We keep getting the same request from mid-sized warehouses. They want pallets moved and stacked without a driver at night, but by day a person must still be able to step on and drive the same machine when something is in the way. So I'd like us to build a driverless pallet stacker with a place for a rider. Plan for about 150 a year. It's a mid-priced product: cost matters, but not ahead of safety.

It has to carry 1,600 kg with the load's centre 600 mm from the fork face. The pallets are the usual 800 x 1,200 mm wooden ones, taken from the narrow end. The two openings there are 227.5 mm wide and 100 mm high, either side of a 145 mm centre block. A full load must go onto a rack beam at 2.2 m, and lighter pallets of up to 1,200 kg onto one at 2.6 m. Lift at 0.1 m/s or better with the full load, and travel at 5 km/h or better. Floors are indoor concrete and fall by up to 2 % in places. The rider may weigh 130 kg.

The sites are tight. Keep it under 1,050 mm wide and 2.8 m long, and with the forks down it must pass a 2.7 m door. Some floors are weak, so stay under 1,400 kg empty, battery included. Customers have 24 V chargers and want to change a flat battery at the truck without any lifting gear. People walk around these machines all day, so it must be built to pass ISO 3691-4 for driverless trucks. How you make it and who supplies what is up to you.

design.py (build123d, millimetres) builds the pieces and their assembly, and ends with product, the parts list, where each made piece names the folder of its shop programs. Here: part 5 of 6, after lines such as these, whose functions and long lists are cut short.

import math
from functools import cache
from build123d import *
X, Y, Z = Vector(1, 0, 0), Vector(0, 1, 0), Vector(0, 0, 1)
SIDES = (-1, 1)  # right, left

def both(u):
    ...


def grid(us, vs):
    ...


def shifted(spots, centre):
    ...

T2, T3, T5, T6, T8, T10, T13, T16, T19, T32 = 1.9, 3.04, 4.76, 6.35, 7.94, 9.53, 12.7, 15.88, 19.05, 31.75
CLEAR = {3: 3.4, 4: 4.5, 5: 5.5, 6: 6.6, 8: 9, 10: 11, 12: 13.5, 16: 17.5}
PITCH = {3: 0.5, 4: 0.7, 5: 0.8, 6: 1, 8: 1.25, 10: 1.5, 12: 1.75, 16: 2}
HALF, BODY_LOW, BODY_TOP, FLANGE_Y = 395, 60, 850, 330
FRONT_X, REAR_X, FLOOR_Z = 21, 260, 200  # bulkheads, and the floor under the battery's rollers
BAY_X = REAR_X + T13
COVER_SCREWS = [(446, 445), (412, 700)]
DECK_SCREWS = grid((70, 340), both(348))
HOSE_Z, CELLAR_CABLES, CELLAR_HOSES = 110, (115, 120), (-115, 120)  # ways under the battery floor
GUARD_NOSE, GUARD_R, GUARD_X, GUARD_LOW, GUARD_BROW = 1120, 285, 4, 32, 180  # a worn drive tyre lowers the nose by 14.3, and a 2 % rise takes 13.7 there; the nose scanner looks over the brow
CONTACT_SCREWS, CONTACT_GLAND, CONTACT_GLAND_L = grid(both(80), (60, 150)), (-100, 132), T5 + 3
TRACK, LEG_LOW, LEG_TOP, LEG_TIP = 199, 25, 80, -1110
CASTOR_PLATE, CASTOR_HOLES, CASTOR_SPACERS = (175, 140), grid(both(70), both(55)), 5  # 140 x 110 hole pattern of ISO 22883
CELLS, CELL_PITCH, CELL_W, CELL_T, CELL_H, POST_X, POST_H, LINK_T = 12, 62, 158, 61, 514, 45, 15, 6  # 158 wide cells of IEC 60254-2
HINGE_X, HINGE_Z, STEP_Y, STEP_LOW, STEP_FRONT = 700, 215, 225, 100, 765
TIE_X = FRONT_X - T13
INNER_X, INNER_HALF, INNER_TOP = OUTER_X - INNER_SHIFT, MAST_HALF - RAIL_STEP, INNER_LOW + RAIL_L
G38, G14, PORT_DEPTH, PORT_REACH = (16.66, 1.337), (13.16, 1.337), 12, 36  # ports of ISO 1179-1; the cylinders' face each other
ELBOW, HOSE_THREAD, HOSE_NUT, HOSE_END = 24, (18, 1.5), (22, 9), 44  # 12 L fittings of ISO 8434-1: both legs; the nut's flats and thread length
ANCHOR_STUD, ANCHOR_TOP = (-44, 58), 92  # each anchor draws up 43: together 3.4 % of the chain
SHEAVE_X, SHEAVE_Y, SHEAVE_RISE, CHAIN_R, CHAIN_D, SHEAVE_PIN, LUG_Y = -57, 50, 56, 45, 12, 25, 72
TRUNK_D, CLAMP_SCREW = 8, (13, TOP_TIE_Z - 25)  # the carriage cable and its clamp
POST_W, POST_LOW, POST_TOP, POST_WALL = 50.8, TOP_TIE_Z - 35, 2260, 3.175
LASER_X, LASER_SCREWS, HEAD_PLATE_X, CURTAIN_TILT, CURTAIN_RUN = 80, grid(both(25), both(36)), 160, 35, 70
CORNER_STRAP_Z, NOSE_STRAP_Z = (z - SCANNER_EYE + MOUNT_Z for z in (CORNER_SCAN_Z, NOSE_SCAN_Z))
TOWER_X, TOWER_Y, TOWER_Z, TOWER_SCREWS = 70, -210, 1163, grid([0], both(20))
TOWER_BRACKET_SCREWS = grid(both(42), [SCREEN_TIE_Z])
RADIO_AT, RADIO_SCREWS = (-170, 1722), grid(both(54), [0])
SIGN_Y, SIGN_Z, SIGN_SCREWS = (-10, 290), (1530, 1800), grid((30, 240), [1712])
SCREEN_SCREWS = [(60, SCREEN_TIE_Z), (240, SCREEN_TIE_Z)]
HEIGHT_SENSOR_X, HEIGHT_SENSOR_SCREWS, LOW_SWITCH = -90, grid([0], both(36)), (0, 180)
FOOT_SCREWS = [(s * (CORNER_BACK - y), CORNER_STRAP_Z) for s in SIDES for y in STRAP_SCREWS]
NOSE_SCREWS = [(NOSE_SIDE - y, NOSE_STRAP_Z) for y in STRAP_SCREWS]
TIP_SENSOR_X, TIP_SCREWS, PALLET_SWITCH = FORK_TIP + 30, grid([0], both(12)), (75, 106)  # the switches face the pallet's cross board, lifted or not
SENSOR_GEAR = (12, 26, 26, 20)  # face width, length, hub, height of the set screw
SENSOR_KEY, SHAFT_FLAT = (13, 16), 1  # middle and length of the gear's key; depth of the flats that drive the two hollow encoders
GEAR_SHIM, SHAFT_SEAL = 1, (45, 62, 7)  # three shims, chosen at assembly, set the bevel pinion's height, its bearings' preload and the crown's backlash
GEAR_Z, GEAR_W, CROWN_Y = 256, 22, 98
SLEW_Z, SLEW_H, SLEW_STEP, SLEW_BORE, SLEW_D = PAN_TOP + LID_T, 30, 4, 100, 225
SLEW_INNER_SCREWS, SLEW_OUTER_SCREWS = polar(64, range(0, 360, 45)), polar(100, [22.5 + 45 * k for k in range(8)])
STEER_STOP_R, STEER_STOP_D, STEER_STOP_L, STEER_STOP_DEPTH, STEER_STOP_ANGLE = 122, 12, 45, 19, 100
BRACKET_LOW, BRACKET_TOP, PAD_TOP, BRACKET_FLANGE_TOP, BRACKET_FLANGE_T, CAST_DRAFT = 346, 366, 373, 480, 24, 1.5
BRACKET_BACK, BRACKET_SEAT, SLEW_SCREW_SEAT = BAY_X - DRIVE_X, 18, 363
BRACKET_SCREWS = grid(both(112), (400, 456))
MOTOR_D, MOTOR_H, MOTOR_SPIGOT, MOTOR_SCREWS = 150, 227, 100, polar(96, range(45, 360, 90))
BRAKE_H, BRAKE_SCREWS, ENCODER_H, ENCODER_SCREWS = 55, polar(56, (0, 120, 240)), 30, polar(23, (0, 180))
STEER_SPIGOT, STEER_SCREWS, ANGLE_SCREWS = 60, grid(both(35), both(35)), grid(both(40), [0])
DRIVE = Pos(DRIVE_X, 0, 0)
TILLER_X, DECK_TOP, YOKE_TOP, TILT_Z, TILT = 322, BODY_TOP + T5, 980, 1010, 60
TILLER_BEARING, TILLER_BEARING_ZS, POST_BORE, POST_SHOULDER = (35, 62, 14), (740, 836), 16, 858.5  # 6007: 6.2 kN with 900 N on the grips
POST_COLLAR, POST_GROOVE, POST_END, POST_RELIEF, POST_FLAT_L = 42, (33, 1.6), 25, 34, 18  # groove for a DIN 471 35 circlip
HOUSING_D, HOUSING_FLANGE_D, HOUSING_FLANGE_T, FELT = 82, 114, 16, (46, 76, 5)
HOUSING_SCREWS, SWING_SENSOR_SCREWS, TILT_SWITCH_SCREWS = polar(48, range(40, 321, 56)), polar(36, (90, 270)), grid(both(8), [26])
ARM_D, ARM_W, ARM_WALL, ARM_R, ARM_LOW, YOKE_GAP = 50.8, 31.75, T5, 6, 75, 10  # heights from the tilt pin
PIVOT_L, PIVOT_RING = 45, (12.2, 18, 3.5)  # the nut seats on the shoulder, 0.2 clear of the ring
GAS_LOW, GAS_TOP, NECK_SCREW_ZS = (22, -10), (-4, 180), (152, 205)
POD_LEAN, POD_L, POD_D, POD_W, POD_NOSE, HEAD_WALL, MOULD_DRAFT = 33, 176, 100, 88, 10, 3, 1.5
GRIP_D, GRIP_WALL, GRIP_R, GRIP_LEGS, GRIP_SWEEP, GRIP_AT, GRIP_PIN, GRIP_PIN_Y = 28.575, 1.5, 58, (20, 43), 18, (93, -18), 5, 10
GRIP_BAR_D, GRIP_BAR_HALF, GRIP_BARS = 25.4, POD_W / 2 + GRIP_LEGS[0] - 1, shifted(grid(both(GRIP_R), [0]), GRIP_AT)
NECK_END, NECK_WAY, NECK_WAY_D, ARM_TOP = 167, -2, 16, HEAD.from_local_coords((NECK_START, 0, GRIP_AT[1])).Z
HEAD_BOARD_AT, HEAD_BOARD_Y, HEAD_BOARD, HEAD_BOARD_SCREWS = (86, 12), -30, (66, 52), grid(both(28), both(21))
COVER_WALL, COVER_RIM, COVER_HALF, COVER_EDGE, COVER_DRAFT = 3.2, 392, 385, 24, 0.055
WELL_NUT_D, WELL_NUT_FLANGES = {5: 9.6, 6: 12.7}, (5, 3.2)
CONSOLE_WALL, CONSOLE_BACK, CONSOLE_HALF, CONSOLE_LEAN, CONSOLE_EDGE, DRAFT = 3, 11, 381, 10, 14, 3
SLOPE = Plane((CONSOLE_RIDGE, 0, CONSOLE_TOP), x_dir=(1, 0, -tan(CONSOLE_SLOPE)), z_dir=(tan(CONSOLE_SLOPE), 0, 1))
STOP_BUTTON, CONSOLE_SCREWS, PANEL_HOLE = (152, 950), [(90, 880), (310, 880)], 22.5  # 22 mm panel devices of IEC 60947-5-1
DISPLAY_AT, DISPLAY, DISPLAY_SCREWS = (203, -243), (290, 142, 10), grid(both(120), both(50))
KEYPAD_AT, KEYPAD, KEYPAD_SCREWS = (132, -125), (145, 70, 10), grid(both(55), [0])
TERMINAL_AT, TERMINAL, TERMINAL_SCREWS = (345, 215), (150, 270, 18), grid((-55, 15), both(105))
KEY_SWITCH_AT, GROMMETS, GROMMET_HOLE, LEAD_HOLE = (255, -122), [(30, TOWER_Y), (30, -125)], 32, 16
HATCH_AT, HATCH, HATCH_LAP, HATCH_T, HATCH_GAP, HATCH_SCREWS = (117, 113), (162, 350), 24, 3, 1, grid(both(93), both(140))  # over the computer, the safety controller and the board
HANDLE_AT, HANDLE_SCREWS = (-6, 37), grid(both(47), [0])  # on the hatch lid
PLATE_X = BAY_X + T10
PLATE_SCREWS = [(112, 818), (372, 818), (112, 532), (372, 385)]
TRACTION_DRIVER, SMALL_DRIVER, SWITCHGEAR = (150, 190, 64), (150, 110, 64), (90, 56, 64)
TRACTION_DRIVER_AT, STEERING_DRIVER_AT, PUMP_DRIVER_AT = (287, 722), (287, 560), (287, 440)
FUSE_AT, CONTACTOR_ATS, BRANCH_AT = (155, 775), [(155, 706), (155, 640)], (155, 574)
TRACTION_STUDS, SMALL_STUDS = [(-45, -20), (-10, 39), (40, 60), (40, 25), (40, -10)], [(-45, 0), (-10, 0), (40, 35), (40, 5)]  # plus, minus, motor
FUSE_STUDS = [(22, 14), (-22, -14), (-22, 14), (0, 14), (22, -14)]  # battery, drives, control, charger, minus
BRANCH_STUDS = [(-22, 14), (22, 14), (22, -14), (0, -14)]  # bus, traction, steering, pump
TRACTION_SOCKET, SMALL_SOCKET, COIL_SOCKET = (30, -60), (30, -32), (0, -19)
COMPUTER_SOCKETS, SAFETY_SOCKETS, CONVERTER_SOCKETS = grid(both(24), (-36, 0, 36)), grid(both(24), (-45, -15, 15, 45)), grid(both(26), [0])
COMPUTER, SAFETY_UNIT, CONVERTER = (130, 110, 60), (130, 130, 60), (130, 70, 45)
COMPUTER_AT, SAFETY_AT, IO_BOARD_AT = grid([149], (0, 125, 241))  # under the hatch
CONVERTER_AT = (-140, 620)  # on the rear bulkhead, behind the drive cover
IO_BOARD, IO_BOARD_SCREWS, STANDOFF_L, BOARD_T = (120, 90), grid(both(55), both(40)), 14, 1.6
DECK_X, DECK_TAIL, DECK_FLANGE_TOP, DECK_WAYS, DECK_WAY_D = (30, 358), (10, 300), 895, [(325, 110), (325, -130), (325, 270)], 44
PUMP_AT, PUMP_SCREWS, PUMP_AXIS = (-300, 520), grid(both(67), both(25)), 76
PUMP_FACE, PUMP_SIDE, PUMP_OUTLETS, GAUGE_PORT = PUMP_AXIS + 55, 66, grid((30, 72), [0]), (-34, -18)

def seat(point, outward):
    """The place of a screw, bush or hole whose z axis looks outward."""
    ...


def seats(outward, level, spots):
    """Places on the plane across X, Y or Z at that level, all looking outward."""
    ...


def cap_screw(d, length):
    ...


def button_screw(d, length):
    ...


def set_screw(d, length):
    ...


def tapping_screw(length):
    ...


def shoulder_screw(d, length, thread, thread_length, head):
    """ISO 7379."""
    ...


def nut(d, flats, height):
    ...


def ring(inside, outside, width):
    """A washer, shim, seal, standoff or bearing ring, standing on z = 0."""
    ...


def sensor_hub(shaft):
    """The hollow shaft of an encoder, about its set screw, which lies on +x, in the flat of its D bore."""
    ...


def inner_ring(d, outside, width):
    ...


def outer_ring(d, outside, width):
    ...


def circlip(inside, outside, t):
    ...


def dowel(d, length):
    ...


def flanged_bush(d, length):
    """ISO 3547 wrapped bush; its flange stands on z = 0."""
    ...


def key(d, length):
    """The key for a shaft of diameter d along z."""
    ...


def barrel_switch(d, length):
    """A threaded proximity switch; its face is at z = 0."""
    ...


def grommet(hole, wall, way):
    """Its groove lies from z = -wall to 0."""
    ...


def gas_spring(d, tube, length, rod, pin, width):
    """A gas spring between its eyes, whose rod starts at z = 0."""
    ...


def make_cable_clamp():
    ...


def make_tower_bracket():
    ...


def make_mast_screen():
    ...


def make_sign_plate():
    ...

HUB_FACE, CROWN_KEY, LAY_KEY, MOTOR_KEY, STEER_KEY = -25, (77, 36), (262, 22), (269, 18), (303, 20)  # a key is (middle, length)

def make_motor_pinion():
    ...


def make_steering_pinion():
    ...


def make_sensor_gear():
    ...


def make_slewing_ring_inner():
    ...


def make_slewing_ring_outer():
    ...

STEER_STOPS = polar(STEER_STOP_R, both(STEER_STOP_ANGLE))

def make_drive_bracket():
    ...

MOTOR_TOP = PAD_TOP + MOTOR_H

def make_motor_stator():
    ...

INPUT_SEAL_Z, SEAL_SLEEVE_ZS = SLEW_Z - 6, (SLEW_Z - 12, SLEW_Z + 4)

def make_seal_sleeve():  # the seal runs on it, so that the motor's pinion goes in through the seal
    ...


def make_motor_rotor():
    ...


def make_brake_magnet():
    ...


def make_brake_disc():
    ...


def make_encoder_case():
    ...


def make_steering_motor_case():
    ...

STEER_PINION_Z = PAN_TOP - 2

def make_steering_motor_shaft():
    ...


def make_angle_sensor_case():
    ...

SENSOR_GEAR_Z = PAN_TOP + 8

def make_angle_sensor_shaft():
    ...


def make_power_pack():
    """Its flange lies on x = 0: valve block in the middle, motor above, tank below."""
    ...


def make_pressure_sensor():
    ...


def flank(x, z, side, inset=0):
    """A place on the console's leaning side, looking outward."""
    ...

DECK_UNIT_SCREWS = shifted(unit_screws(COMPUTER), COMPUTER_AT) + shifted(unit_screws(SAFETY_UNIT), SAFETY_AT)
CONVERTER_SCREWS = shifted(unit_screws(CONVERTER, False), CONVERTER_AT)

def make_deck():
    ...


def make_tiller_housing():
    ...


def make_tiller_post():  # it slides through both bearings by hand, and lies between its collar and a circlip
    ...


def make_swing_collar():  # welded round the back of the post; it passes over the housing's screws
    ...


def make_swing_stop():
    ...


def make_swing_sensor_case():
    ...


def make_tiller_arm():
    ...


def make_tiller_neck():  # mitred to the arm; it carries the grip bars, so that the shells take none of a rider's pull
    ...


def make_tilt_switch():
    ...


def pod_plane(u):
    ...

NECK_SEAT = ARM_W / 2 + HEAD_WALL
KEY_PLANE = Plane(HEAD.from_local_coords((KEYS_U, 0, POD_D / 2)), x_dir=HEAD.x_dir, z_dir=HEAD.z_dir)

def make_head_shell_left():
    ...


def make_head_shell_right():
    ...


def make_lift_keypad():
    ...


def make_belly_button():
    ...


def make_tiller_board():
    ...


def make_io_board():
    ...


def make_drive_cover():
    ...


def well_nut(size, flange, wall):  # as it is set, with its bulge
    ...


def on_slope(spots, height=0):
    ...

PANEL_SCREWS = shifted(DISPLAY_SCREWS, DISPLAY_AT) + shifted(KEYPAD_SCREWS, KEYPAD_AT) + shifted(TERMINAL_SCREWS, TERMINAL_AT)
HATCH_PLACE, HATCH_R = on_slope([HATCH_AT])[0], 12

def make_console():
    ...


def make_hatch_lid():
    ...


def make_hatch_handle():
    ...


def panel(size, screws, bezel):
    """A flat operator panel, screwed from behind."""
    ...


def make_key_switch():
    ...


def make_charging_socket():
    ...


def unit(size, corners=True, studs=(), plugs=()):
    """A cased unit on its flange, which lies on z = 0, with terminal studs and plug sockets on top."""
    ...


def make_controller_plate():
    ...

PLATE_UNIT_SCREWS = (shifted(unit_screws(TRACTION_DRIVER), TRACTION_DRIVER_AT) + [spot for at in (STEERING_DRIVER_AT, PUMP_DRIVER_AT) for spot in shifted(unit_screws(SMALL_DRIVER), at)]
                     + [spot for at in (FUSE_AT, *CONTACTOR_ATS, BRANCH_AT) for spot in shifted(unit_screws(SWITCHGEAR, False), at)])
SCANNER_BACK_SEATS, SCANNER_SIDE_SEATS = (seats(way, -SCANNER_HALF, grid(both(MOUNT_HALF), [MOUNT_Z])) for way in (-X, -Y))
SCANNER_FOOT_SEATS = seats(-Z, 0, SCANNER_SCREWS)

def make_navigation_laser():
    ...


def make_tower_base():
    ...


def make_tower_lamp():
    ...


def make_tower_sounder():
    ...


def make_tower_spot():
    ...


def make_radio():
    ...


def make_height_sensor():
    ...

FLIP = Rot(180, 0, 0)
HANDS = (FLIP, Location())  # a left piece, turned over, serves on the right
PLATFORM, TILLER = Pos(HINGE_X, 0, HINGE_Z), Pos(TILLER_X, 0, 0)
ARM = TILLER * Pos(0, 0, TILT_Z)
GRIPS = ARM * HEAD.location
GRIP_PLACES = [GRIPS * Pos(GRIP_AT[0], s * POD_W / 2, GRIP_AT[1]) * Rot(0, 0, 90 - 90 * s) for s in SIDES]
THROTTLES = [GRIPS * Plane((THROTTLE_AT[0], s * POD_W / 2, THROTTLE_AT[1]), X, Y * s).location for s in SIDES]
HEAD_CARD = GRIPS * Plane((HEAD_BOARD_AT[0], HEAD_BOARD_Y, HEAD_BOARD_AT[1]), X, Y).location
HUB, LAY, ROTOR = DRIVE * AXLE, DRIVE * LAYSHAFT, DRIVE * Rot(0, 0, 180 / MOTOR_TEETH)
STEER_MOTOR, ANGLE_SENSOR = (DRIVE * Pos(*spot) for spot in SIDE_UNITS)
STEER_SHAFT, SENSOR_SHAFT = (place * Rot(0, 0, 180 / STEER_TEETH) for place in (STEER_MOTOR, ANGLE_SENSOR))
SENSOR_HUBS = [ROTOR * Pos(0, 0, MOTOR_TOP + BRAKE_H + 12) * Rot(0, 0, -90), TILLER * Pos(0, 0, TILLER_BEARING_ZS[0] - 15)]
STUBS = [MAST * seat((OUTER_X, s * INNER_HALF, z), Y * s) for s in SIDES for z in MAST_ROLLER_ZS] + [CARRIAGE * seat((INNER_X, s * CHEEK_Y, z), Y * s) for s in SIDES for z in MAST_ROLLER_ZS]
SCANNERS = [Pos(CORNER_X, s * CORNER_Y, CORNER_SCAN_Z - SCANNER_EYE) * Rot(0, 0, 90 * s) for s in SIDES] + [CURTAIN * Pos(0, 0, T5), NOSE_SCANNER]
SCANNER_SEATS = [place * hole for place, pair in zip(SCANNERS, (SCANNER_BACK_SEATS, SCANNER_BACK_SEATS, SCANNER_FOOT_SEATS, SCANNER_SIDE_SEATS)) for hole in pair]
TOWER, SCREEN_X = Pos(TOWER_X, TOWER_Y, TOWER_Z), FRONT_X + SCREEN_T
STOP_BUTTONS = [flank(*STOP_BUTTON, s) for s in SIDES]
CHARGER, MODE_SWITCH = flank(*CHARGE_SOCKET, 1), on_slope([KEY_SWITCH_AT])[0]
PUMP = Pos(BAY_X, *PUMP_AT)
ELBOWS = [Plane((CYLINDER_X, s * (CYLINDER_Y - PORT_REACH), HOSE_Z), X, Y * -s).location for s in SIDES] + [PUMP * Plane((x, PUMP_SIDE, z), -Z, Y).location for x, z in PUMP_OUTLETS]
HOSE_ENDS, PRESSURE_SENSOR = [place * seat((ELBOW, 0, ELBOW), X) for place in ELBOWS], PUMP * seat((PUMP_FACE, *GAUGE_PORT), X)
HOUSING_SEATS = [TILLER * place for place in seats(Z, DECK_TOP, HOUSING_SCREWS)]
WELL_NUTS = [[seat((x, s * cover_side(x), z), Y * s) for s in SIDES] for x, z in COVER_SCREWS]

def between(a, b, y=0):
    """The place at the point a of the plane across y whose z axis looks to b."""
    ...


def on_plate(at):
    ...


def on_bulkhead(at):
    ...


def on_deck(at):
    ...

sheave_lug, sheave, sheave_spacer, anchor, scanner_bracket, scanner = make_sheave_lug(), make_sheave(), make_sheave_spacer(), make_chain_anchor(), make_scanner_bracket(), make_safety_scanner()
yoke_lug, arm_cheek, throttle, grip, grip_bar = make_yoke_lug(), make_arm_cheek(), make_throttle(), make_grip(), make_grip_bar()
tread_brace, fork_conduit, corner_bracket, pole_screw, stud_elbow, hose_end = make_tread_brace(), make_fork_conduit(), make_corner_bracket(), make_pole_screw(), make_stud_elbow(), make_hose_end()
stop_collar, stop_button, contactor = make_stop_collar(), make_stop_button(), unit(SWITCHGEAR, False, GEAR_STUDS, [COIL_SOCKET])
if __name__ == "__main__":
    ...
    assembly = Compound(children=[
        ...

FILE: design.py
        DRIVE * Pos(STEER_STOP_R, 0, SLEW_Z - STEER_STOP_DEPTH) * dowel(STEER_STOP_D, STEER_STOP_L),  # Steering stop-1
        *[DRIVE * Pos(*spot, PAD_TOP - STEER_STOP_L) * dowel(STEER_STOP_D, STEER_STOP_L) for spot in STEER_STOPS],  # Steering stop
        DRIVE * Pos(0, 0, SLEW_Z) * make_slewing_ring_inner(),  # Slewing ring inner-1
        DRIVE * Pos(0, 0, SLEW_Z) * make_slewing_ring_outer(),  # Slewing ring outer-1
        *[DRIVE * place * cap_screw(8, 35) for place in seats(Z, SLEW_Z + SLEW_H - 9, SLEW_INNER_SCREWS)],  # Inner race screw
        *[DRIVE * place * cap_screw(8, 35) for place in seats(Z, SLEW_SCREW_SEAT, SLEW_OUTER_SCREWS)],  # Outer race screw
        DRIVE * make_drive_bracket(),  # Drive bracket-1
        *[place * cap_screw(12, 30) for place in seats(X, BAY_X + BRACKET_SEAT, BRACKET_SCREWS)],  # Bracket screw
        DRIVE * make_motor_stator(),  # Motor stator-1
        ROTOR * make_motor_rotor(),  # Motor rotor-1
        *[DRIVE * place * cap_screw(8, 30) for place in seats(Z, PAD_TOP + 12, MOTOR_SCREWS)],  # Motor screw
        ROTOR * make_seal_sleeve(),  # Seal sleeve-1
        DRIVE * Pos(0, 0, INPUT_SEAL_Z) * ring(*SHAFT_SEAL),  # Input seal-1
        ROTOR * Pos(0, 0, MOTOR_KEY[0]) * key(14, MOTOR_KEY[1]),  # Motor key-1
        ROTOR * Pos(0, 0, GEAR_Z) * make_motor_pinion(),  # Motor pinion-1
        ROTOR * Pos(0, 0, GEAR_Z - 2) * ring(CLEAR[5], 18, 2),  # Pinion washer-1
        ROTOR * Pos(0, 0, GEAR_Z - 2) * FLIP * button_screw(5, 12),  # Pinion screw-1
        ROTOR * Pos(0, 0, MOTOR_TOP + 16) * key(20, STEER_KEY[1]),  # Key-1
        DRIVE * Pos(0, 0, MOTOR_TOP) * make_brake_magnet(),  # Brake magnet-1
        ROTOR * Pos(0, 0, MOTOR_TOP) * make_brake_disc(),  # Brake disc-1
        *[DRIVE * place * cap_screw(6, 65) for place in seats(Z, MOTOR_TOP + BRAKE_H, BRAKE_SCREWS)],  # Brake screw
        DRIVE * Pos(0, 0, MOTOR_TOP + BRAKE_H) * make_encoder_case(),  # Encoder case-1
        SENSOR_HUBS[0] * sensor_hub(10),  # Encoder hub-1
        *[DRIVE * place * cap_screw(4, 35) for place in seats(Z, MOTOR_TOP + BRAKE_H + ENCODER_H, ENCODER_SCREWS)],  # Encoder screw
        STEER_MOTOR * Pos(0, 0, PAD_TOP) * make_steering_motor_case(),  # Steering motor case-1
        STEER_SHAFT * make_steering_motor_shaft(),  # Steering motor shaft-1
        *[STEER_MOTOR * place * cap_screw(6, 25) for place in seats(Z, PAD_TOP + 10, STEER_SCREWS)],  # Steering motor screw
        STEER_SHAFT * Pos(0, 0, STEER_KEY[0]) * key(20, STEER_KEY[1]),  # Key-2
        STEER_SHAFT * Pos(0, 0, STEER_PINION_Z) * make_steering_pinion(),  # Steering pinion-1
        STEER_SHAFT * Pos(0, 0, STEER_PINION_Z - 3) * ring(CLEAR[8], 28, 3),  # End washer-2
        STEER_SHAFT * Pos(0, 0, STEER_PINION_Z - 3) * FLIP * button_screw(8, 16),  # End screw-2

        ANGLE_SENSOR * Pos(0, 0, PAD_TOP) * make_angle_sensor_case(),  # Angle sensor case-1
        SENSOR_SHAFT * make_angle_sensor_shaft(),  # Angle sensor shaft-1
        SENSOR_SHAFT * Pos(0, 0, SENSOR_GEAR_Z + SENSOR_KEY[0]) * key(10, SENSOR_KEY[1]),  # Sensor key-1
        SENSOR_SHAFT * Pos(0, 0, SENSOR_GEAR_Z) * make_sensor_gear(),  # Sensor gear-1
        SENSOR_SHAFT * seat((0, SENSOR_GEAR[2] / 2, SENSOR_GEAR_Z + SENSOR_GEAR[3]), Y) * set_screw(4, 8),  # Sensor gear screw-1
        *[ANGLE_SENSOR * place * cap_screw(6, 20) for place in seats(Z, PAD_TOP + 6, ANGLE_SCREWS)],  # Angle sensor screw
        PUMP * make_power_pack(),  # Power pack-1
        *[PUMP * place * cap_screw(8, 20) for place in seats(X, 12, PUMP_SCREWS)],  # Pump screw
        PRESSURE_SENSOR * make_pressure_sensor(),  # Pressure sensor-1
        *[place * stud_elbow for place in ELBOWS],  # Stud elbow
        *[place * hose_end for place in HOSE_ENDS],  # Hose end

        Location() * make_deck(),  # Deck-1
        TILLER * Pos(0, 0, DECK_TOP) * make_swing_stop(),  # Swing stop-1
        *[place * cap_screw(6, 12) for place in seats(Z, DECK_TOP, DECK_SCREWS)],  # Deck screw
        TILLER * make_tiller_housing(),  # Tiller housing-1
        *[place * cap_screw(8, 20) for place in HOUSING_SEATS],  # Housing screw
        TILLER * Pos(0, 0, DECK_TOP) * ring(*FELT),  # Friction felt-1
        *[TILLER * Pos(0, 0, z) * inner_ring(*TILLER_BEARING) for z in TILLER_BEARING_ZS],  # Tiller bearing inner
        *[TILLER * Pos(0, 0, z) * outer_ring(*TILLER_BEARING) for z in TILLER_BEARING_ZS],  # Tiller bearing outer
        TILLER * make_tiller_post(),  # Tiller post-1
        TILLER * Pos(0, 0, TILLER_BEARING_ZS[0] - 1.55) * circlip(POST_GROOVE[0], 42, 1.5),  # Tiller circlip-1
        TILLER * Pos(0, 0, DECK_TOP + T19) * make_swing_collar(),  # Swing collar-1
        TILLER * Pos(0, 0, TILLER_BEARING_ZS[0]) * make_swing_sensor_case(),  # Swing sensor case-1
        SENSOR_HUBS[1] * sensor_hub(POST_END),  # Swing sensor hub-1
        *[place * seat(X * (shaft / 2 + 5), X) * set_screw(3, 5 + SHAFT_FLAT) for place, shaft in zip(SENSOR_HUBS, (10, POST_END))],  # Hub set screw
        *[TILLER * place * cap_screw(4, 30) for place in seats(-Z, TILLER_BEARING_ZS[0] - 23, SWING_SENSOR_SCREWS)],  # Swing sensor screw
        *[ARM * Pos(0, y, 0) * yoke_lug for y in both((YOKE_GAP + T10) / 2)],  # Yoke lug
        *[ARM * seat(Y * s * (YOKE_GAP / 2 + T10), Y * s) * flanged_bush(12, 9) for s in SIDES],  # Tiller bush
        TILLER * Pos(0, TILT_SWITCH_SCREWS[0][1], YOKE_TOP) * make_tilt_switch(),  # Tilt switch-1
        *[TILLER * place * cap_screw(3, 16) for place in seats(Z, YOKE_TOP + 10, TILT_SWITCH_SCREWS)],  # Tilt switch screw
        ARM * make_tiller_arm(),  # Tiller arm-1
        ARM * Pos(0, 0, ARM_TOP) * Rot(0, POD_LEAN, 0) * make_tiller_neck(),  # Tiller neck-1
        *[ARM * Pos(0, y, 0) * arm_cheek for y in both((ARM_W + T5) / 2)],  # Arm cheek
        ARM * seat(Y * -(ARM_W / 2 + T5), -Y) * shoulder_screw(12, PIVOT_L, 10, 16, 18),  # Tiller pivot-1
        ARM * seat(Y * (ARM_W / 2 + T5), Y) * ring(*PIVOT_RING),  # Pivot ring-1
        ARM * seat(Y * (PIVOT_L - ARM_W / 2 - T5), Y) * nut(10, 16, 11.4),  # Tiller nut-1
        ARM * between(GAS_LOW, GAS_TOP) * gas_spring(8, 19, math.dist(GAS_LOW, GAS_TOP), 100, 6, 9),  # Gas spring-1
        *[ARM * place * dowel(6, 30) for place in seats(Y, -15, [GAS_LOW, GAS_TOP])],  # Spring pin
        ARM * make_head_shell_right(),  # Head shell right-1
        ARM * make_head_shell_left(),  # Head shell left-1
        *[ARM * place * button_screw(5, 8) for s in SIDES for place in seats(Y * s, s * NECK_SEAT, grid([0], NECK_SCREW_ZS))],  # Neck screw
        HEAD_CARD * make_tiller_board(),  # Tiller board-1
        *[HEAD_CARD * place * tapping_screw(9.5) for place in seats(Z, BOARD_T, HEAD_BOARD_SCREWS)],  # Head screw
        *[GRIPS * Pos(u, 0, w) * grip_bar for u, w in GRIP_BARS],  # Grip bar
        *[place * grip for place in GRIP_PLACES],  # Grip
        *[place * Pos(u, GRIP_PIN_Y, -14) * dowel(GRIP_PIN, 28) for place in GRIP_PLACES for u in both(GRIP_R)],  # Grip pin
        ARM * KEY_PLANE.location * make_lift_keypad(),  # Lift keypad-1
        *[place * throttle for place in THROTTLES],  # Throttle
        *[place * Pos(0, 0, -HEAD_WALL - 4) * nut(12, 17, 4) for place in THROTTLES],  # Throttle nut
        ARM * pod_plane(POD_L).location * make_belly_button(),  # Belly button-1

        Pos(BAY_X, 0, 0) * make_controller_plate(),  # Controller plate-1
        *[place * cap_screw(6, 20) for place in seats(X, PLATE_X, PLATE_SCREWS)],  # Plate screw
        on_plate(TRACTION_DRIVER_AT) * unit(TRACTION_DRIVER, True, TRACTION_STUDS, [TRACTION_SOCKET]),  # Traction controller-1
        on_plate(STEERING_DRIVER_AT) * unit(SMALL_DRIVER, True, SMALL_STUDS, [SMALL_SOCKET]),  # Steering controller-1
        on_plate(PUMP_DRIVER_AT) * unit(SMALL_DRIVER, True, SMALL_STUDS, [SMALL_SOCKET]),  # Pump controller-1
        on_plate(FUSE_AT) * unit(SWITCHGEAR, False, FUSE_STUDS),  # Fuse block-1
        on_plate(BRANCH_AT) * unit(SWITCHGEAR, False, BRANCH_STUDS),  # Branch fuse block-1
        *[on_plate(at) * contactor for at in CONTACTOR_ATS],  # Contactor
        *[place * cap_screw(5, 14) for place in seats(X, PLATE_X + 5, PLATE_UNIT_SCREWS)],  # Controller screw
        on_deck(COMPUTER_AT) * unit(COMPUTER, True, (), COMPUTER_SOCKETS),  # Navigation computer-1
        on_deck(SAFETY_AT) * unit(SAFETY_UNIT, True, (), SAFETY_SOCKETS),  # Safety controller-1
        on_bulkhead(CONVERTER_AT) * unit(CONVERTER, False, (), CONVERTER_SOCKETS),  # Converter-1
        *[place * cap_screw(5, 14) for place in seats(X, BAY_X + 5, CONVERTER_SCREWS)],  # Converter screw
        *[place * cap_screw(5, 10) for place in seats(Z, DECK_TOP + 5, DECK_UNIT_SCREWS)],  # Unit screw
        *[place * ring(3, 4.2, STANDOFF_L) for place in seats(Z, BODY_TOP, shifted(IO_BOARD_SCREWS, IO_BOARD_AT))],  # Standoff
        Pos(*IO_BOARD_AT, BODY_TOP + STANDOFF_L) * make_io_board(),  # IO board-1
        *[place * cap_screw(3, 8) for place in seats(Z, BODY_TOP + STANDOFF_L + BOARD_T, shifted(IO_BOARD_SCREWS, IO_BOARD_AT))],  # Board screw
        *[on_deck(at) * grommet(DECK_WAY_D, T5, DECK_WAY_D - 4) for at in DECK_WAYS],  # Deck grommet
        Pos(HEIGHT_SENSOR_X, 0, LEG_TOP) * make_height_sensor(),  # Height sensor-1
        *[place * cap_screw(5, 14) for place in seats(Z, LEG_TOP + 5, shifted(HEIGHT_SENSOR_SCREWS, (HEIGHT_SENSOR_X, 0)))],  # Height sensor screw
        seats(X, TIE_X - 2, [LOW_SWITCH])[0] * barrel_switch(12, 40),  # Low switch-1
        *[Pos(0, 0, CORNER_STRAP_Z) * turn * corner_bracket for turn in HANDS],  # Corner bracket
        Pos(0, 0, NOSE_STRAP_Z) * scanner_bracket,  # Scanner bracket-1
        *[place * cap_screw(6, 14) for place in seats(-X, FRONT_X - T5, FOOT_SCREWS) + seats(X, STEP_FRONT + T5, NOSE_SCREWS)],  # Scanner bracket screw
        *[place * scanner for place in SCANNERS],  # Safety scanner
        *[place * Pos(0, 0, T5) * cap_screw(5, 12) for place in SCANNER_SEATS],  # Scanner screw
        Pos(LASER_X, 0, POST_TOP + T5) * make_navigation_laser(),  # Navigation laser-1
        *[place * cap_screw(5, 12) for place in seats(-Z, POST_TOP, shifted(LASER_SCREWS, (LASER_X, 0)))],  # Laser screw
        Location() * make_cable_clamp(),  # Cable clamp-1
        seats(-X, SHEAVE_X + CHAIN_R - 9, [CLAMP_SCREW])[0] * cap_screw(6, 40),  # Clamp screw-1
        Pos(FRONT_X, 0, 0) * make_mast_screen(),  # Mast screen-1
        Pos(SCREEN_X, 0, 0) * make_sign_plate(),  # Sign plate-1
        Pos(SCREEN_X, *RADIO_AT) * make_radio(),  # Radio-1
        TOWER * make_tower_bracket(),  # Tower bracket-1
        *[place * ring(6.4, 18, 1.6) for place in seats(X, SCREEN_X, SCREEN_SCREWS)],  # Screen washer
        *[place * button_screw(6, 16) for t, spots in ((1.6, SCREEN_SCREWS), (T2, SIGN_SCREWS), (3, shifted(RADIO_SCREWS, RADIO_AT)), (T5, shifted(TOWER_BRACKET_SCREWS, (TOWER_Y, 0)))) for place in seats(X, SCREEN_X + t, spots)],  # Screen screw
        TOWER * make_tower_base(),  # Tower base-1
        TOWER * make_tower_lamp(),  # Tower lamp-1
        TOWER * make_tower_sounder(),  # Tower sounder-1
        TOWER * make_tower_spot(),  # Tower spot-1
        *[TOWER * place * cap_screw(5, 12) for place in seats(-Z, -T5, TOWER_SCREWS)],  # Tower screw

        Location() * make_console(),  # Console-1
        *[flank(x, z, s) * button_screw(5, 8) for s in SIDES for x, z in CONSOLE_SCREWS],  # Console screw
        on_slope([DISPLAY_AT])[0] * panel(DISPLAY, DISPLAY_SCREWS, 8),  # Display-1
        on_slope([KEYPAD_AT])[0] * panel(KEYPAD, KEYPAD_SCREWS, 6),  # Keypad-1
        on_slope([TERMINAL_AT])[0] * panel(TERMINAL, TERMINAL_SCREWS, 14),  # Terminal-1
        *[place * FLIP * button_screw(4, 8) for place in on_slope(PANEL_SCREWS, -CONSOLE_WALL)],  # Panel screw
        *[place * stop_collar for place in STOP_BUTTONS],  # Stop collar
        *[place * stop_button for place in STOP_BUTTONS],  # Stop button
        MODE_SWITCH * make_key_switch(),  # Mode switch-1
        *[place * Pos(0, 0, -CONSOLE_WALL - 6) * nut(22, 28, 6) for place in STOP_BUTTONS + [MODE_SWITCH]],  # Panel nut
        *[place * grommet(GROMMET_HOLE, CONSOLE_WALL, GROMMET_HOLE - 4) for place in on_slope(GROMMETS)],  # Console grommet
        CHARGER * make_charging_socket(),  # Charging socket-1
        CHARGER * Pos(0, 0, -CONSOLE_WALL - 6) * nut(32, 41, 6),  # Socket nut-1
        *[HATCH_PLACE * place * well_nut(5, HATCH_GAP, CONSOLE_WALL) for place in seats(Z, 0, HATCH_SCREWS)],  # Hatch well nut
        HATCH_PLACE * Pos(0, 0, HATCH_GAP) * make_hatch_lid(),  # Hatch lid-1
        HATCH_PLACE * Pos(*HANDLE_AT, HATCH_GAP + HATCH_T) * make_hatch_handle(),  # Hatch handle-1
        *[HATCH_PLACE * place * button_screw(5, 12) for place in seats(-Z, HATCH_GAP, shifted(HANDLE_SCREWS, HANDLE_AT))],  # Handle screw
        *[HATCH_PLACE * place * button_screw(5, 20) for place in seats(Z, HATCH_GAP + HATCH_T, HATCH_SCREWS)],  # Hatch screw
        Location() * make_drive_cover(),  # Drive cover-1
        *[place * well_nut(6, WELL_NUT_FLANGES[0], COVER_WALL) for place in WELL_NUTS[0]],  # Lower well nut
        *[place * well_nut(6, WELL_NUT_FLANGES[1], COVER_WALL) for place in WELL_NUTS[1]],  # Upper well nut
        *[place * button_screw(6, 25) for s in SIDES for place in seats(Y * s, s * HALF, COVER_SCREWS)],  # Cover screw
    ])

    RED, BLACK, DARK, WHITE = "#d8261e paint", "#1f2022 paint", "#4b4845 paint", "#dcdadc paint"
    S235, S355, S690, PLASTIC, STEEL = "mild steel S235", "structural steel S355", "structural steel S690", "black plastic", "steel"

    def made(count, material, finish):
        return count, {"material": material, "finish": finish}

    def bought(count, name, finish=None, grams=None, threads=None, **more):
        return count, {k: v for k, v in {"bought": name, "finish": finish, "grams": grams, "threads": threads, **more}.items() if v}

    def tapped(places, d, depth, pitch=None, male=False):
        return [{"male": male, "d": d, "pitch": pitch or PITCH[d], "from": list(place.position), "to": list((place * Pos(0, 0, -depth)).position)} for place in places]

    def stem(z, d, length, pitch=None):
        return tapped([Pos(0, 0, z)], d, length, pitch, male=True)

    def ports(places, thread, male=False):
        return tapped(places, thread[0], PORT_DEPTH + 2 * (not male), thread[1], male)

    CLIP = {"material": "spring steel", "flexible": True}
    CASTOR = "spring-loaded swivel castor 150 x 54 polyurethane, 500 kg, 5 of travel, with two springs of 100 N/mm, free length 76"
    BED_ROLLER = "conveyor roller 30 x 219 on ball bearings, with hollow axle, 150 kg"
    CYLINDER = "single-acting lift cylinder 40/35 x 1450, 200 bar, with seals, wiper and burst valve"
    ROLLER = "mast roller bearing 40 x 82 x 24, sealed"
    BEVEL_SET = "spiral bevel gear set 6:39, module 3.2, 35 degrees, case-hardened and lapped, 450 Nm peak at the crown"  # the brake gives 390
    SLEWING_RING = "four-point slewing bearing 100 x 225 x 34, sealed"
    MOTOR = "AC traction motor 24 V 1.5 kW 2700 rpm, with thermistor"
    BRAKE = "spring-applied brake 24 V 30 W 20 Nm"
    ENCODER = "hollow-shaft safety encoder 58, D bore, 1024 lines, two outputs"
    STEERING_MOTOR = "steering motor 24 V 400 W 3000 rpm, with 40:1 gearhead and encoder with two outputs"
    ANGLE_ENCODER = "multi-turn absolute safety encoder 58, keyed shaft, CAN, two outputs"
    SWING_ENCODER = "hollow-shaft angle sensor 25, D bore, two opposed channels"
    WHEEL = "drive wheel 230 x 70 polyurethane, six holes"
    SIGNAL_TOWER = "signal tower 24 V 10 W: amber lamp, sounder, blue spot"
    STOP = "emergency stop button 22 mm, two contacts"
    PIECES = {
        "Side wall left": made(1, S355, RED), "Side wall right": made(1, S355, RED), "Front bulkhead": made(1, S355, RED), "Rear bulkhead": made(1, S355, RED),
        "Battery floor": made(1, S235, RED), "Base plate": made(1, S355, BLACK), "Skirt": made(1, S235, RED), "Castor shelf": made(2, S235, RED), "Tiller stay": made(1, S355, RED),
        "Battery stop": made(1, S235, RED),
        "Leg bar": made(2, S355, BLACK), "Leg cheek": made(4, S355, BLACK), "Leg nose": made(2, S355, BLACK),
        "Step cheek": made(2, S235, DARK), "Step beam": made(1, S235, DARK), "Towing eye": made(1, S235, DARK), "Spring lug": made(2, S355, DARK), "Guard": made(1, S355, WHITE),
        "Contact edge": bought(1, "foam safety edge on a steel back, shaped to the guard, 150 deep, 70 of give once it switches, two channels", "black rubber", 4500, tapped(seats(-X, GUARD_NOSE, CONTACT_SCREWS), 6, 10)),
        "Edge screw": bought(4, "ISO7380 M6x12", "blackened steel"), "Guard screw": bought(8, "ISO7380 M8x16", "blackened steel"), "Vent plug": bought(2, "louvred vent plug 40", "#4a2a1c plastic", 8, material="PA6"),
        "Plate grommet": bought(5, "rubber grommet 28", "black rubber", 6, material="rubber"), "Cellar grommet": bought(2, "rubber grommet 50", "black rubber", 10, material="rubber"),
        "Hose grommet": bought(2, "rubber grommet 36", "black rubber", 8, material="rubber"),
        "Skirt grommet": bought(2, "rubber grommet 16", "black rubber", 2, material="rubber"), "Lead grommet": bought(2, "rubber grommet 20", "black rubber", 4, material="rubber"),
        "Rocker plate": made(4, S355, "zinc steel"), "Rocker pin": made(2, "alloy steel 42CrMo4", STEEL), "Rocker set screw": bought(2, "ISO4026 M6x16"),
        "Rocker stop": bought(2, "ISO 8752 spring pin 8 x 22", STEEL, 5), "Roller axle": made(4, "steel C45", STEEL),
        "Load roller": bought(4, "load roller 85 x 75, polyurethane on steel", "#3d3428 plastic", 1100),
        "Roller bearing inner": bought(8, "BEARING 6204"), "Roller bearing outer": bought(8, "BEARING 6204"), "Roller shim": bought(8, "DIN 988 support washer 20 x 28 x 2", STEEL, 5),
        "Castor spacer": made(2 * CASTOR_SPACERS, S235, "zinc steel"), "Castor plate": bought(2, CASTOR, "zinc steel", 2000),
        "Castor fork": bought(2, CASTOR, "zinc steel", 1400), "Castor wheel": bought(2, CASTOR, "#3d3428 plastic", 2400), "Castor screw": bought(8, "ISO4762 M12x35"),
        "Castor arm": bought(2, CASTOR, "zinc steel", 750), "Castor spring": bought(4, CASTOR, "blackened steel", 130),

        "Bed axle": bought(6, BED_ROLLER, STEEL, 190), "Bed roller": bought(6, BED_ROLLER, "zinc steel", 380), "Bed screw": bought(6, "ISO4762 M10x250"),
        **{f"Battery {name}": made(1, S235, "#25292d paint") for name in ("wall", "rear wall", "bottom", "side panel", "end plate")},
        "Battery socket": bought(1, "battery connector 320 A, socket half", "grey plastic", 480), "Socket screw": bought(2, "ISO4762 M6x50"),
        "Battery plug": bought(1, "battery connector 320 A, plug half with grip", "grey plastic", 520),
        "Cell": bought(12, "sealed lead-acid gel traction cell 3 PzVB 213, 2 V 213 Ah", "dark grey plastic", 14500, tapped(seats(Z, CELL_H + POST_H, grid(both(POST_X), [0])), 10, 18)),
        "Cell link": bought(11, "fully insulated cell connector 50 mm2", PLASTIC, 90), "Battery lug": bought(2, "fully insulated flag lug 50 mm2 M10", PLASTIC, 60),
        "Pole screw": bought(24, "insulated battery pole screw M10 x 20, with moulded plastic head", PLASTIC, 22, stem(0, 10, 20)),
        "Battery lock screw": bought(2, "ISO4017 M12x35"), "Packing board": bought(2, "ribbed battery packing board", PLASTIC, 2000, material="PP"),

        "Tread": made(1, S235, DARK), "Tread mat": made(1, "rubber NR", "black rubber"), "Tread rim": made(1, S235, DARK), "Tread rib": made(3, S235, DARK), "Tread brace": made(2, S235, DARK), "Platform shaft": made(1, S235, DARK),
        "Platform bush": bought(2, "flanged plain bush 16 x 18 x 10", "bronze", 5), "Platform pivot": bought(2, "ISO 7379 shoulder screw 16 x 12 M12", "blackened steel", 70, stem(-12, 12, 18)),
        "Platform spring": bought(2, "gas spring 6/15, 400 N, 50 stroke, with grease chamber and dynamic end damping for rod-up fitting", "black paint", 85), "Spring screw": bought(4, "ISO 7379 shoulder screw 8 x 16 M6", "blackened steel", 14, stem(-16, 6, 11)),
        "Spacer sleeve": bought(4, "steel spacer sleeve 8.4 x 14 x 5", "zinc steel", 4),
        "Platform switch": bought(2, "inductive safety switch M12 24 V, two outputs, range 4 mm", "chrome", 25, stem(32, 12, 32, 1)),
        "Switch nut": bought(3, "lock nut M12 x 1", "chrome", 4, tapped([Pos(0, 0, 4)], 12, 4, 1)),

        "Outer rail": made(2, S355, BLACK), "Bolted tie": made(2, S355, BLACK), "Screen tie": made(1, S355, BLACK), "Anchor tie": made(1, S355, BLACK), "Top tie": made(1, S355, BLACK),
        "Sensor post": made(1, S235, BLACK), "Sensor plate": made(1, S235, BLACK), "Mast screw": bought(8, "ISO4762 M12x30"), "Anchor shelf": made(1, S355, BLACK), "Shelf screw": bought(7, "ISO10642 M10x30"),
        "Shelf lug": made(3, S355, BLACK),
        "Cylinder barrel": bought(2, CYLINDER, BLACK, 12800, tapped([seat((0, 0, 0), -Z)], 12, 22) + ports(seats(X, PORT_REACH, [(0, HOSE_Z - LEG_TOP)]), G38)),
        "Cylinder rod": bought(2, CYLINDER, "chrome", 15700, tapped([Pos(0, 0, INNER_TOP - LEG_TOP)], 12, 26)),
        "Cylinder screw": bought(2, "ISO4762 M12x50"), "Rod screw": bought(2, "ISO4762 M12x50"),
        "Inner rail right": made(1, S355, BLACK), "Inner rail left": made(1, S355, BLACK), "Inner tie": made(1, S355, BLACK), "Crosshead": made(1, S355, BLACK), "Sheave lug": made(2, S355, BLACK),
        "Roller stub": made(8, S355, STEEL), "Mast shim": bought(8, "DIN 988 shim ring 40 x 50 x 1", STEEL, 6), "Mast roller inner": bought(8, ROLLER, STEEL, 220), "Mast roller": bought(8, ROLLER, STEEL, 540), "Thrust cap": made(8, "phosphor bronze", "bronze"),
        "Sheave pin": made(1, "alloy steel 42CrMo4", STEEL), "Sheave": made(2, "steel C45", "blackened steel"),
        "Sheave bearing inner": bought(2, "double-row ball bearing 3305 2RS C3", STEEL, 110), "Sheave bearing outer": bought(2, "double-row ball bearing 3305 2RS C3", STEEL, 240),
        "Sheave spacer": made(2, "free-cutting steel 11SMnPb30", STEEL), "Sheave circlip": bought(2, "DIN 471 circlip 25", "blackened steel", 2, **CLIP),
        "Bearing circlip": bought(2, "DIN 472 circlip 62", "blackened steel", 11, **CLIP), "Chain keeper": made(1, S355, BLACK), "Keeper screw": bought(2, "ISO4762 M6x14"),
        "Pulley sleeve": made(1, "free-cutting steel 11SMnPb30", STEEL), "Cable pulley": made(1, "acetal (POM)", PLASTIC),
        "Chain anchor": bought(4, "leaf chain anchor bolt M16 x 102", "zinc steel", 250, stem(ANCHOR_STUD[1], 16, ANCHOR_STUD[1] - ANCHOR_STUD[0])), "Anchor nut": bought(8, "ISO4032 M16"),

        "Carriage plate": made(1, S355, BLACK), "Carriage post": made(2, S355, BLACK), "Carriage cheek": made(2, S355, BLACK), "Carriage bar": made(1, S355, BLACK),
        "Fork top": made(2, S355, DARK), "Fork flat left": made(2, S690, BLACK), "Fork flat right": made(2, S690, BLACK), "Fork conduit": made(2, S235, BLACK),
        "Tip sensor": bought(2, "photoelectric distance sensor 24 V", PLASTIC, 40, tapped(seats(Z, 0, TIP_SCREWS), 4, 11)), "Tip screw": bought(4, "ISO10642 M4x16"),
        "Pallet switch": bought(2, "photoelectric switch M18 24 V", "chrome", 60, stem(52, 18, 52, 1)),
        "Pallet switch nut": bought(2, "lock nut M18 x 1", "chrome", 7, tapped([Pos(0, 0, 4)], 18, 4, 1)),
        "Junction box": bought(1, "sensor junction box, four M12 ports and a cable gland", PLASTIC, 150), "Junction screw": bought(2, "ISO4762 M5x16"),
        "Eye bolt": bought(1, "DIN 580 eye bolt M6", "zinc steel", 50, stem(0, 6, 13)), "Cable grip": bought(1, "mesh cable grip with offset eye, for 8 mm", "zinc steel", 20),
        "Cable spring": bought(1, "extension spring 1.4 x 16, 0.3 N/mm, 7 N initial tension, free length 83", "zinc steel", 24, material="spring steel"),

        "Gear case": made(1, "cast iron", "dark grey paint"), "Hub circlip": bought(2, "DIN 472 circlip 62", "blackened steel", 11, **CLIP),
        "Hub bearing inner": bought(2, "taper roller bearing 32007", STEEL, 90), "Hub bearing outer": bought(2, "taper roller bearing 32007", STEEL, 140),
        "Hub seal": bought(1, "radial shaft seal 45 x 62 x 7", "black rubber", 18, material="rubber NBR"), "Wheel shaft": made(1, "alloy steel 42CrMo4", STEEL),
        "Crown key": bought(2, "DIN 6885 key 8 x 7 x 36", STEEL, 15), "Crown wheel": bought(1, BEVEL_SET, STEEL, 1500), "Hub spacer": made(1, "free-cutting steel 11SMnPb30", STEEL),
        "Crown washer": made(1, "alloy steel 42CrMo4", STEEL), "Crown screw": bought(1, "ISO4017 M10x25"),
        "Side cover": made(1, "aluminium 6061-T6", "aluminium"), "O-ring": bought(1, "ORING 129x3"), "Side cover screw": bought(6, "ISO4762 M6x20"),
        "Oil plug": bought(1, "DIN 908 screw plug M10 x 1", "zinc steel", 7, stem(0, 10, 8, 1)), "Sealing ring": bought(2, "DIN 7603 sealing ring 10 x 14 x 1", "copper", 0.6),
        "Breather plug": bought(1, "breather plug M10 x 1 with dipstick", "zinc steel", 18, stem(0, 10, 8, 1)), "Gear shim": bought(3, "DIN 988 shim ring 30 x 42 x 1", STEEL, 5),
        "Wheel rim": bought(1, WHEEL, "dark grey paint", 5200), "Wheel tyre": bought(1, WHEEL, "#3d3428 plastic", 1000), "Wheel screw": bought(6, "ISO4762 M10x20"),
        "Bevel pinion": bought(1, BEVEL_SET, STEEL, 300, tapped([Pos(0, 0, GEAR_Z + GEAR_W - 1)], 8, 18)),
        "Layshaft bearing inner": bought(2, "taper roller bearing 32004", STEEL, 35), "Layshaft bearing outer": bought(2, "taper roller bearing 32004", STEEL, 62),
        "Layshaft spacer": made(1, "free-cutting steel 11SMnPb30", STEEL), "Layshaft circlip": bought(1, "DIN 472 circlip 42", "blackened steel", 5, **CLIP),
        "Layshaft key": bought(1, "DIN 6885 key 6 x 6 x 22", STEEL, 6), "Layshaft gear": made(1, "case-hardening steel 16MnCr5", STEEL),
        "End washer": bought(2, "ISO 7094 washer 8", STEEL, 13), "End screw": bought(2, "ISO7380 M8x16"),
        "Ring gear": made(1, "steel C45", STEEL), "Lid screw": bought(8, "ISO4762 M8x40"), "Steering stop": bought(3, "ISO 8752 spring pin 12 x 45", STEEL, 25),
        "Slewing ring inner": bought(1, SLEWING_RING, STEEL, 2800), "Slewing ring outer": bought(1, SLEWING_RING, STEEL, 4400, tapped(seats(Z, SLEW_H + SLEW_STEP, SLEW_OUTER_SCREWS), 8, SLEW_H)),
        "Inner race screw": bought(8, "ISO4762 M8x35"), "Outer race screw": bought(8, "ISO4762 M8x35"), "Drive bracket": made(1, "cast iron", "dark grey paint"), "Bracket screw": bought(4, "ISO4762 M12x30"),
        "Motor stator": bought(1, MOTOR, "grey paint", 13000, tapped(seats(Z, MOTOR_TOP, BRAKE_SCREWS), 6, 14)),
        "Motor rotor": bought(1, MOTOR, STEEL, 6500, tapped([seat((0, 0, GEAR_Z + 1), -Z)], 5, 14)), "Motor screw": bought(4, "ISO4762 M8x30"),
        "Input seal": bought(1, "radial shaft seal 45 x 62 x 7", "black rubber", 18, material="rubber NBR"), "Seal sleeve": made(1, "alloy steel 42CrMo4", STEEL), "Motor key": bought(1, "DIN 6885 key 5 x 5 x 18", STEEL, 3),
        "Motor pinion": made(1, "case-hardening steel 16MnCr5", STEEL), "Pinion washer": bought(1, "ISO 7094 washer 5", STEEL, 4), "Pinion screw": bought(1, "ISO7380 M5x12"),
        "Key": bought(2, "DIN 6885 key 6 x 6 x 20", STEEL, 5), "Brake magnet": bought(1, BRAKE, "zinc steel", 3300, tapped(seats(Z, BRAKE_H, ENCODER_SCREWS), 4, 8)),
        "Brake disc": bought(1, BRAKE, STEEL, 300), "Brake screw": bought(3, "ISO4762 M6x65"),
        "Encoder case": bought(1, ENCODER, PLASTIC, 130), "Encoder hub": bought(1, ENCODER, STEEL, 25, tapped([seat(X * 10, X)], 3, 5 + SHAFT_FLAT)), "Encoder screw": bought(2, "ISO4762 M4x35"),
        "Steering motor case": bought(1, STEERING_MOTOR, "black paint", 5200), "Steering motor shaft": bought(1, STEERING_MOTOR, STEEL, 700, tapped([seat((0, 0, STEER_PINION_Z + 1), -Z)], 8, 18)),
        "Steering motor screw": bought(4, "ISO4762 M6x25"), "Steering pinion": made(1, "case-hardening steel 16MnCr5", STEEL),

        "Angle sensor case": bought(1, ANGLE_ENCODER, "aluminium", 320), "Angle sensor shaft": bought(1, ANGLE_ENCODER, STEEL, 80), "Sensor gear": made(1, "free-cutting steel 11SMnPb30", STEEL),
        "Sensor key": bought(1, "DIN 6885 key 3 x 3 x 16", STEEL, 1), "Sensor gear screw": bought(1, "ISO4026 M4x8"), "Angle sensor screw": bought(2, "ISO4762 M6x20"),
        "Power pack": bought(1, "hydraulic power pack 24 V 3 kW, 9.4 l/min at 160 bar, with 6 l tank (4.6 l usable), filter, check valve, 175 bar relief and proportional lowering valve", "grey paint", 23000,
                             ports(seats(Y, PUMP_SIDE, PUMP_OUTLETS), G38) + ports(seats(X, PUMP_FACE, [GAUGE_PORT]), G14)), "Pump screw": bought(4, "ISO4762 M8x20"),
        "Pressure sensor": bought(1, "safety pressure sensor 24 V, 250 bar, G1/4, two outputs", "chrome", 90, ports([Location()], G14, True)),
        "Stud elbow": bought(4, "adjustable stud elbow G3/8 x 12 L", "zinc steel", 110, ports([Location()], G38, True) + tapped([seat((ELBOW, 0, ELBOW), X)], HOSE_THREAD[0], 12, HOSE_THREAD[1], True)),
        "Hose end": bought(4, "crimped hose end DKOL 12, M18 x 1.5", "zinc steel", 75, tapped([seat(Z * -HOSE_NUT[1], -Z)], HOSE_THREAD[0], HOSE_NUT[1], HOSE_THREAD[1])),

        "Deck": made(1, S235, BLACK), "Deck screw": bought(4, "ISO4762 M6x12"), "Tiller housing": made(1, "aluminium 6061-T6", "aluminium"), "Housing screw": bought(6, "ISO4762 M8x20"),
        "Friction felt": bought(1, "felt washer 46 x 76 x 5", "dark grey felt", 5, material="felt"),
        "Tiller bearing inner": bought(2, "ball bearing 6007 2RS", STEEL, 55), "Tiller bearing outer": bought(2, "ball bearing 6007 2RS", STEEL, 105), "Tiller post": made(1, S355, BLACK),
        "Tiller circlip": bought(1, "DIN 471 circlip 35", "blackened steel", 4, **CLIP), "Swing collar": made(1, S355, BLACK), "Swing stop": made(1, S355, BLACK),
        "Swing sensor case": bought(1, SWING_ENCODER, PLASTIC, 130), "Swing sensor hub": bought(1, SWING_ENCODER, "aluminium", 18, tapped([seat(X * (POST_END / 2 + 5), X)], 3, 5 + SHAFT_FLAT)),
        "Hub set screw": bought(2, "ISO4026 M3x6"), "Swing sensor screw": bought(2, "ISO4762 M4x30"),
        "Yoke lug": made(2, S355, BLACK), "Tiller bush": bought(2, "flanged plain bush 12 x 14 x 9", "bronze", 4),
        "Tilt switch": bought(1, "flat inductive safety sensor 24 V, two outputs, range 3 mm", PLASTIC, 4), "Tilt switch screw": bought(2, "ISO4762 M3x16"), "Tiller arm": made(1, S235, BLACK), "Arm cheek": made(2, S355, BLACK),
        "Tiller neck": made(1, S235, BLACK), "Pivot ring": bought(1, "steel spacer ring 12.2 x 18 x 3.5", "blackened steel", 4),
        "Tiller pivot": bought(1, "ISO 7379 shoulder screw 12 x 45 M10", "blackened steel", 64, stem(-PIVOT_L, 10, 16)), "Tiller nut": bought(1, "ISO7040 M10", "blackened steel"),
        "Gas spring": bought(1, "gas spring 8/19, 700 N, 40 stroke", "black paint", 150), "Spring pin": bought(2, "ISO 8752 spring pin 6 x 30", STEEL, 4),
        "Head shell right": made(1, "PA6-GF30", "#1f2022 plastic"), "Head shell left": made(1, "PA6-GF30", "#1f2022 plastic"), "Neck screw": bought(4, "ISO7380 M5x8", "blackened steel"), "Tiller board": made(1, "FR4", "green"),
        "Head screw": bought(4, "TAPPING 2.9x9.5"), "Grip bar": made(2, "aluminium 6061-T6", "aluminium"), "Grip": made(2, S235, BLACK), "Grip pin": bought(4, "ISO 8752 spring pin 5 x 28", "blackened steel", 3),
        "Lift keypad": bought(1, "key module, three keys: lift, lower, horn", "dark grey plastic", 10), "Throttle": bought(2, "thumb throttle, Hall, 3.3 V", "dark grey plastic", 25, stem(0, 12, 13, 1)),
        "Throttle nut": bought(2, "panel nut M12 x 1", "zinc steel", 4, tapped([Pos(0, 0, 4)], 12, 4, 1)),
        "Belly button": bought(1, "belly reversing switch 24 V, one break and one make contact", "#23281a plastic", 45),

        "Controller plate": made(1, "aluminium 6061-T6", "aluminium"), "Plate screw": bought(4, "ISO4762 M6x20"),
        "Traction controller": bought(1, "AC motor controller 24 V 250 A, CAN, with brake output", PLASTIC, 2100),
        "Steering controller": bought(1, "steering controller 24 V 50 A, CAN", PLASTIC, 1000), "Pump controller": bought(1, "DC pump controller 24 V 250 A, CAN, with valve output", PLASTIC, 1200),
        "Fuse block": bought(1, "fuse block: 300 A, 50 A, 15 A, with minus stud", PLASTIC, 300), "Branch fuse block": bought(1, "fuse block: 160 A, 40 A, 200 A", PLASTIC, 280),
        "Contactor": bought(2, "contactor 24 V 350 A, with mirror contact", PLASTIC, 620), "Controller screw": bought(20, "ISO4762 M5x14"),
        "Navigation computer": bought(1, "fanless navigation computer 24 V 40 W", "aluminium", 1200), "Safety controller": bought(1, "safety controller 24 V, two channels, with encoder and analogue inputs", "yellow plastic", 750),
        "Converter": bought(1, "isolated DC converter 24 V to 24 V 200 W, fused", "aluminium", 650), "Converter screw": bought(2, "ISO4762 M5x14"), "Unit screw": bought(8, "ISO4762 M5x10"),
        "Standoff": bought(4, "STANDOFF M3x14"), "IO board": made(1, "FR4", "green"), "Board screw": bought(4, "ISO4762 M3x8"),
        "Deck grommet": bought(3, "rubber grommet 44", "black rubber", 6, material="rubber"), "Height sensor": bought(1, "draw-wire safety encoder 3000 mm, CAN", "aluminium", 450),
        "Height sensor screw": bought(2, "ISO4762 M5x14"), "Low switch": bought(1, "inductive switch M12 24 V, range 4 mm", "chrome", 25, stem(32, 12, 32, 1)),
        "Corner bracket": made(2, S355, BLACK), "Scanner bracket": made(1, S355, BLACK), "Scanner bracket screw": bought(6, "ISO4762 M6x14"),
        "Safety scanner": bought(4, "safety laser scanner 270 degrees, 24 V 6 W, with inputs for a safety edge", "#2b2b22 plastic", 650, tapped(SCANNER_FOOT_SEATS + SCANNER_BACK_SEATS + SCANNER_SIDE_SEATS, 5, 10)), "Scanner screw": bought(8, "ISO4762 M5x12"),
        "Navigation laser": bought(1, "navigation laser 360 degrees, 24 V 12 W", "dark grey plastic", 2000, tapped(seats(-Z, 0, LASER_SCREWS), 5, 10)), "Laser screw": bought(4, "ISO4762 M5x12"),
        "Cable clamp": bought(1, "DIN 3015 cable clamp 8", PLASTIC, 18, material="PP"), "Clamp screw": bought(1, "ISO4762 M6x40"),
        "Mast screen": made(1, "PC", "#2b292d plastic"), "Sign plate": made(1, "aluminium 5052-H32", "white paint"), "Radio": bought(1, "WLAN radio 24 V 3 W", "white plastic", 180),
        "Tower bracket": made(1, S355, BLACK), "Screen washer": bought(2, "ISO 7093 washer 6", "blackened steel", 3), "Screen screw": bought(8, "ISO7380 M6x16", "blackened steel"),
        "Tower base": bought(1, SIGNAL_TOWER, "#b8aea2 plastic", 180, tapped(seats(-Z, 0, TOWER_SCREWS), 5, 10)), "Tower lamp": bought(1, SIGNAL_TOWER, "#ff9a1e plastic", 160),
        "Tower sounder": bought(1, SIGNAL_TOWER, PLASTIC, 190), "Tower spot": bought(1, SIGNAL_TOWER, "grey plastic", 170), "Tower screw": bought(2, "ISO4762 M5x12"),

        "Console": made(1, "ABS", "#2c2b2d plastic"), "Console screw": bought(4, "ISO7380 M5x8", "blackened steel"),
        "Display": bought(1, "touch display 24 V 8 W", "#e8e5e6 plastic", 700, tapped(seats(-Z, 0, DISPLAY_SCREWS), 4, 7)),
        "Keypad": bought(1, "code keypad 24 V", "#e8e5e6 plastic", 150, tapped(seats(-Z, 0, KEYPAD_SCREWS), 4, 7)),
        "Terminal": bought(1, "order terminal 24 V 6 W", "#5c5b58 plastic", 800, tapped(seats(-Z, 0, TERMINAL_SCREWS), 4, 7)), "Panel screw": bought(10, "ISO7380 M4x8"),
        "Stop collar": bought(2, STOP, "#f0b040 plastic", 60, stem(0, 22, 18, 1.5)), "Stop button": bought(2, STOP, "#8c1a14 plastic", 15),
        "Mode switch": bought(1, "mode selector switch 22 mm: off, manual, driverless, with a 20 A supply contact", PLASTIC, 80, stem(0, 22, 18, 1.5)),
        "Panel nut": bought(3, "panel nut M22 x 1.5", PLASTIC, 3, tapped([Pos(0, 0, 6)], 22, 6, 1.5)), "Console grommet": bought(2, "rubber grommet 32", "black rubber", 3, material="rubber"),
        "Drive cover": made(1, "ABS", "#9c9898 plastic"), "Cover screw": bought(4, "ISO7380 M6x25", "blackened steel"),
        **{name: bought(2, f"rubber well nut M6, flange {flange}", "black rubber", 4, tapped([Pos(0, 0, flange)], 6, flange + 14), material="rubber") for name, flange in zip(("Lower well nut", "Upper well nut"), WELL_NUT_FLANGES)},
        "Charging socket": bought(1, "charging socket 24 V 50 A, with pilot contact and cap", PLASTIC, 120, stem(0, 32, 16, 1.5)), "Socket nut": bought(1, "panel nut M32 x 1.5", PLASTIC, 5, tapped([Pos(0, 0, 6)], 32, 6, 1.5)),
        "Hatch well nut": bought(4, "rubber well nut M5", "black rubber", 2, tapped([Pos(0, 0, HATCH_GAP)], 5, HATCH_GAP + 14), material="rubber"), "Hatch screw": bought(4, "ISO7380 M5x20", "blackened steel"),
        "Hatch lid": made(1, "ABS", "#2c2b2d plastic"),
        "Hatch handle": bought(1, "bridge handle 94, with M5 inserts", "#261a1c plastic", 30, tapped(seats(-Z, 0, HANDLE_SCREWS), 5, 11)), "Handle screw": bought(2, "ISO7380 M5x12"),
    }

    def copies(text):
        """Names between commas: "Cell" is every copy, "Cell-2" one, "Cell-2..5" a run of them."""
        names = []
        for word in text.split(", "):
            piece, _, numbers = word.rpartition("-") if word[-1].isdigit() else (word, "", f"1..{PIECES[word][0]}")
            first, _, last = numbers.partition("..")
            names += [f"{piece}-{k}" for k in range(int(first), int(last or first) + 1)]
        return names

    def joined(kind, *pairs):
        """Each pair is two lists of copies. The copies of the longer list are shared out in order among those of the shorter."""
        joins = []
        for a, b in ([copies(text) for text in pair] for pair in pairs):
            count = max(len(a), len(b))
            joins += [[a[k * len(a) // count], b[k * len(b) // count], kind] for k in range(count)]
        return joins

    def put(text, way=None, travel=100):
        return {"put": [text] if text[0] == "@" else copies(text), **({"from": list(way), "travel": travel} if way else {})}

    def along(text, *path):
        return {"put": copies(text), "path": list(path)}

    def each(text, way, travel=100):
        return [put(name, way, travel) for name in copies(text)]

    def sides(text, travel=100, way=1):
        """The first half of the copies comes from the right, the second from the left."""
        names = copies(text)
        return [put(", ".join(half), Y * s * way, travel) for s, half in zip(SIDES, (names[:len(names) // 2], names[len(names) // 2:]))]

    def group(name, way, travel, *steps):
        """Built aside, then put in; way may be a path."""
        last = {"put": ["@" + name], "path": way} if isinstance(way, list) else put("@" + name, way, travel)
        return [{"group": name, "steps": list(steps)}, last]

    def out(place):
        return (place * Pos(0, 0, 1)).position - place.position

    def across(place):
        return out(place * seat((0, 0, 0), X))

    def hinge(name, on, place, **more):
        return {"name": name, "type": "hinge", "on": on, "moves": more.pop("moves", name), "at": list(place.position), "axis": list(out(place)), **more}

    def rollers_on(first, last):
        return [step for k in range(first, last + 1) for step in (put(f"Mast shim-{k}", out(STUBS[k - 1]), 30), put(f"Mast roller inner-{k}, Mast roller-{k}", out(STUBS[k - 1]), 40), put(f"Thrust cap-{k}", out(STUBS[k - 1]), 20))]

    def chain_anchor(k):
        return [*group(f"anchor {k}", Z, 50, put(f"Chain anchor-{k}"), put(f"Anchor nut-{2 * k - 1}", -Z, 70)), put(f"Anchor nut-{2 * k}", -Z, 30)]

    def roller(k):
        bearings = [put(f"Roller bearing inner-{2 * k + n}, Roller bearing outer-{2 * k + n}", Y * s, 20) for n, s in ((-1, -1), (0, 1))]
        return [{"group": f"roller {k}", "steps": [put(f"Load roller-{k}"), *bearings, put(f"Roller axle-{k}", Y), *sides(f"Roller shim-{2 * k - 1}..{2 * k}", 15)]}, put(f"@roller {k}", Y, 20)]

    UP = out(SLOPE.location)
    ORDER = [
        # the chassis weldment
        put("Rear bulkhead"), put("Tiller stay", X, 20), put("Battery floor", -X, 20), put("Front bulkhead", -X, 20), put("Battery stop", Y, 20), put("Side wall right", -Y, 80), put("Side wall left", Y, 80),
        *[step for k in (1, 2) for step in group(f"leg {k}", -Z, 60, put(f"Leg bar-{k}"), put(f"Leg cheek-{2 * k - 1}", -Y, 20), put(f"Leg nose-{k}", Y, 20), put(f"Leg cheek-{2 * k}", Y, 20))],
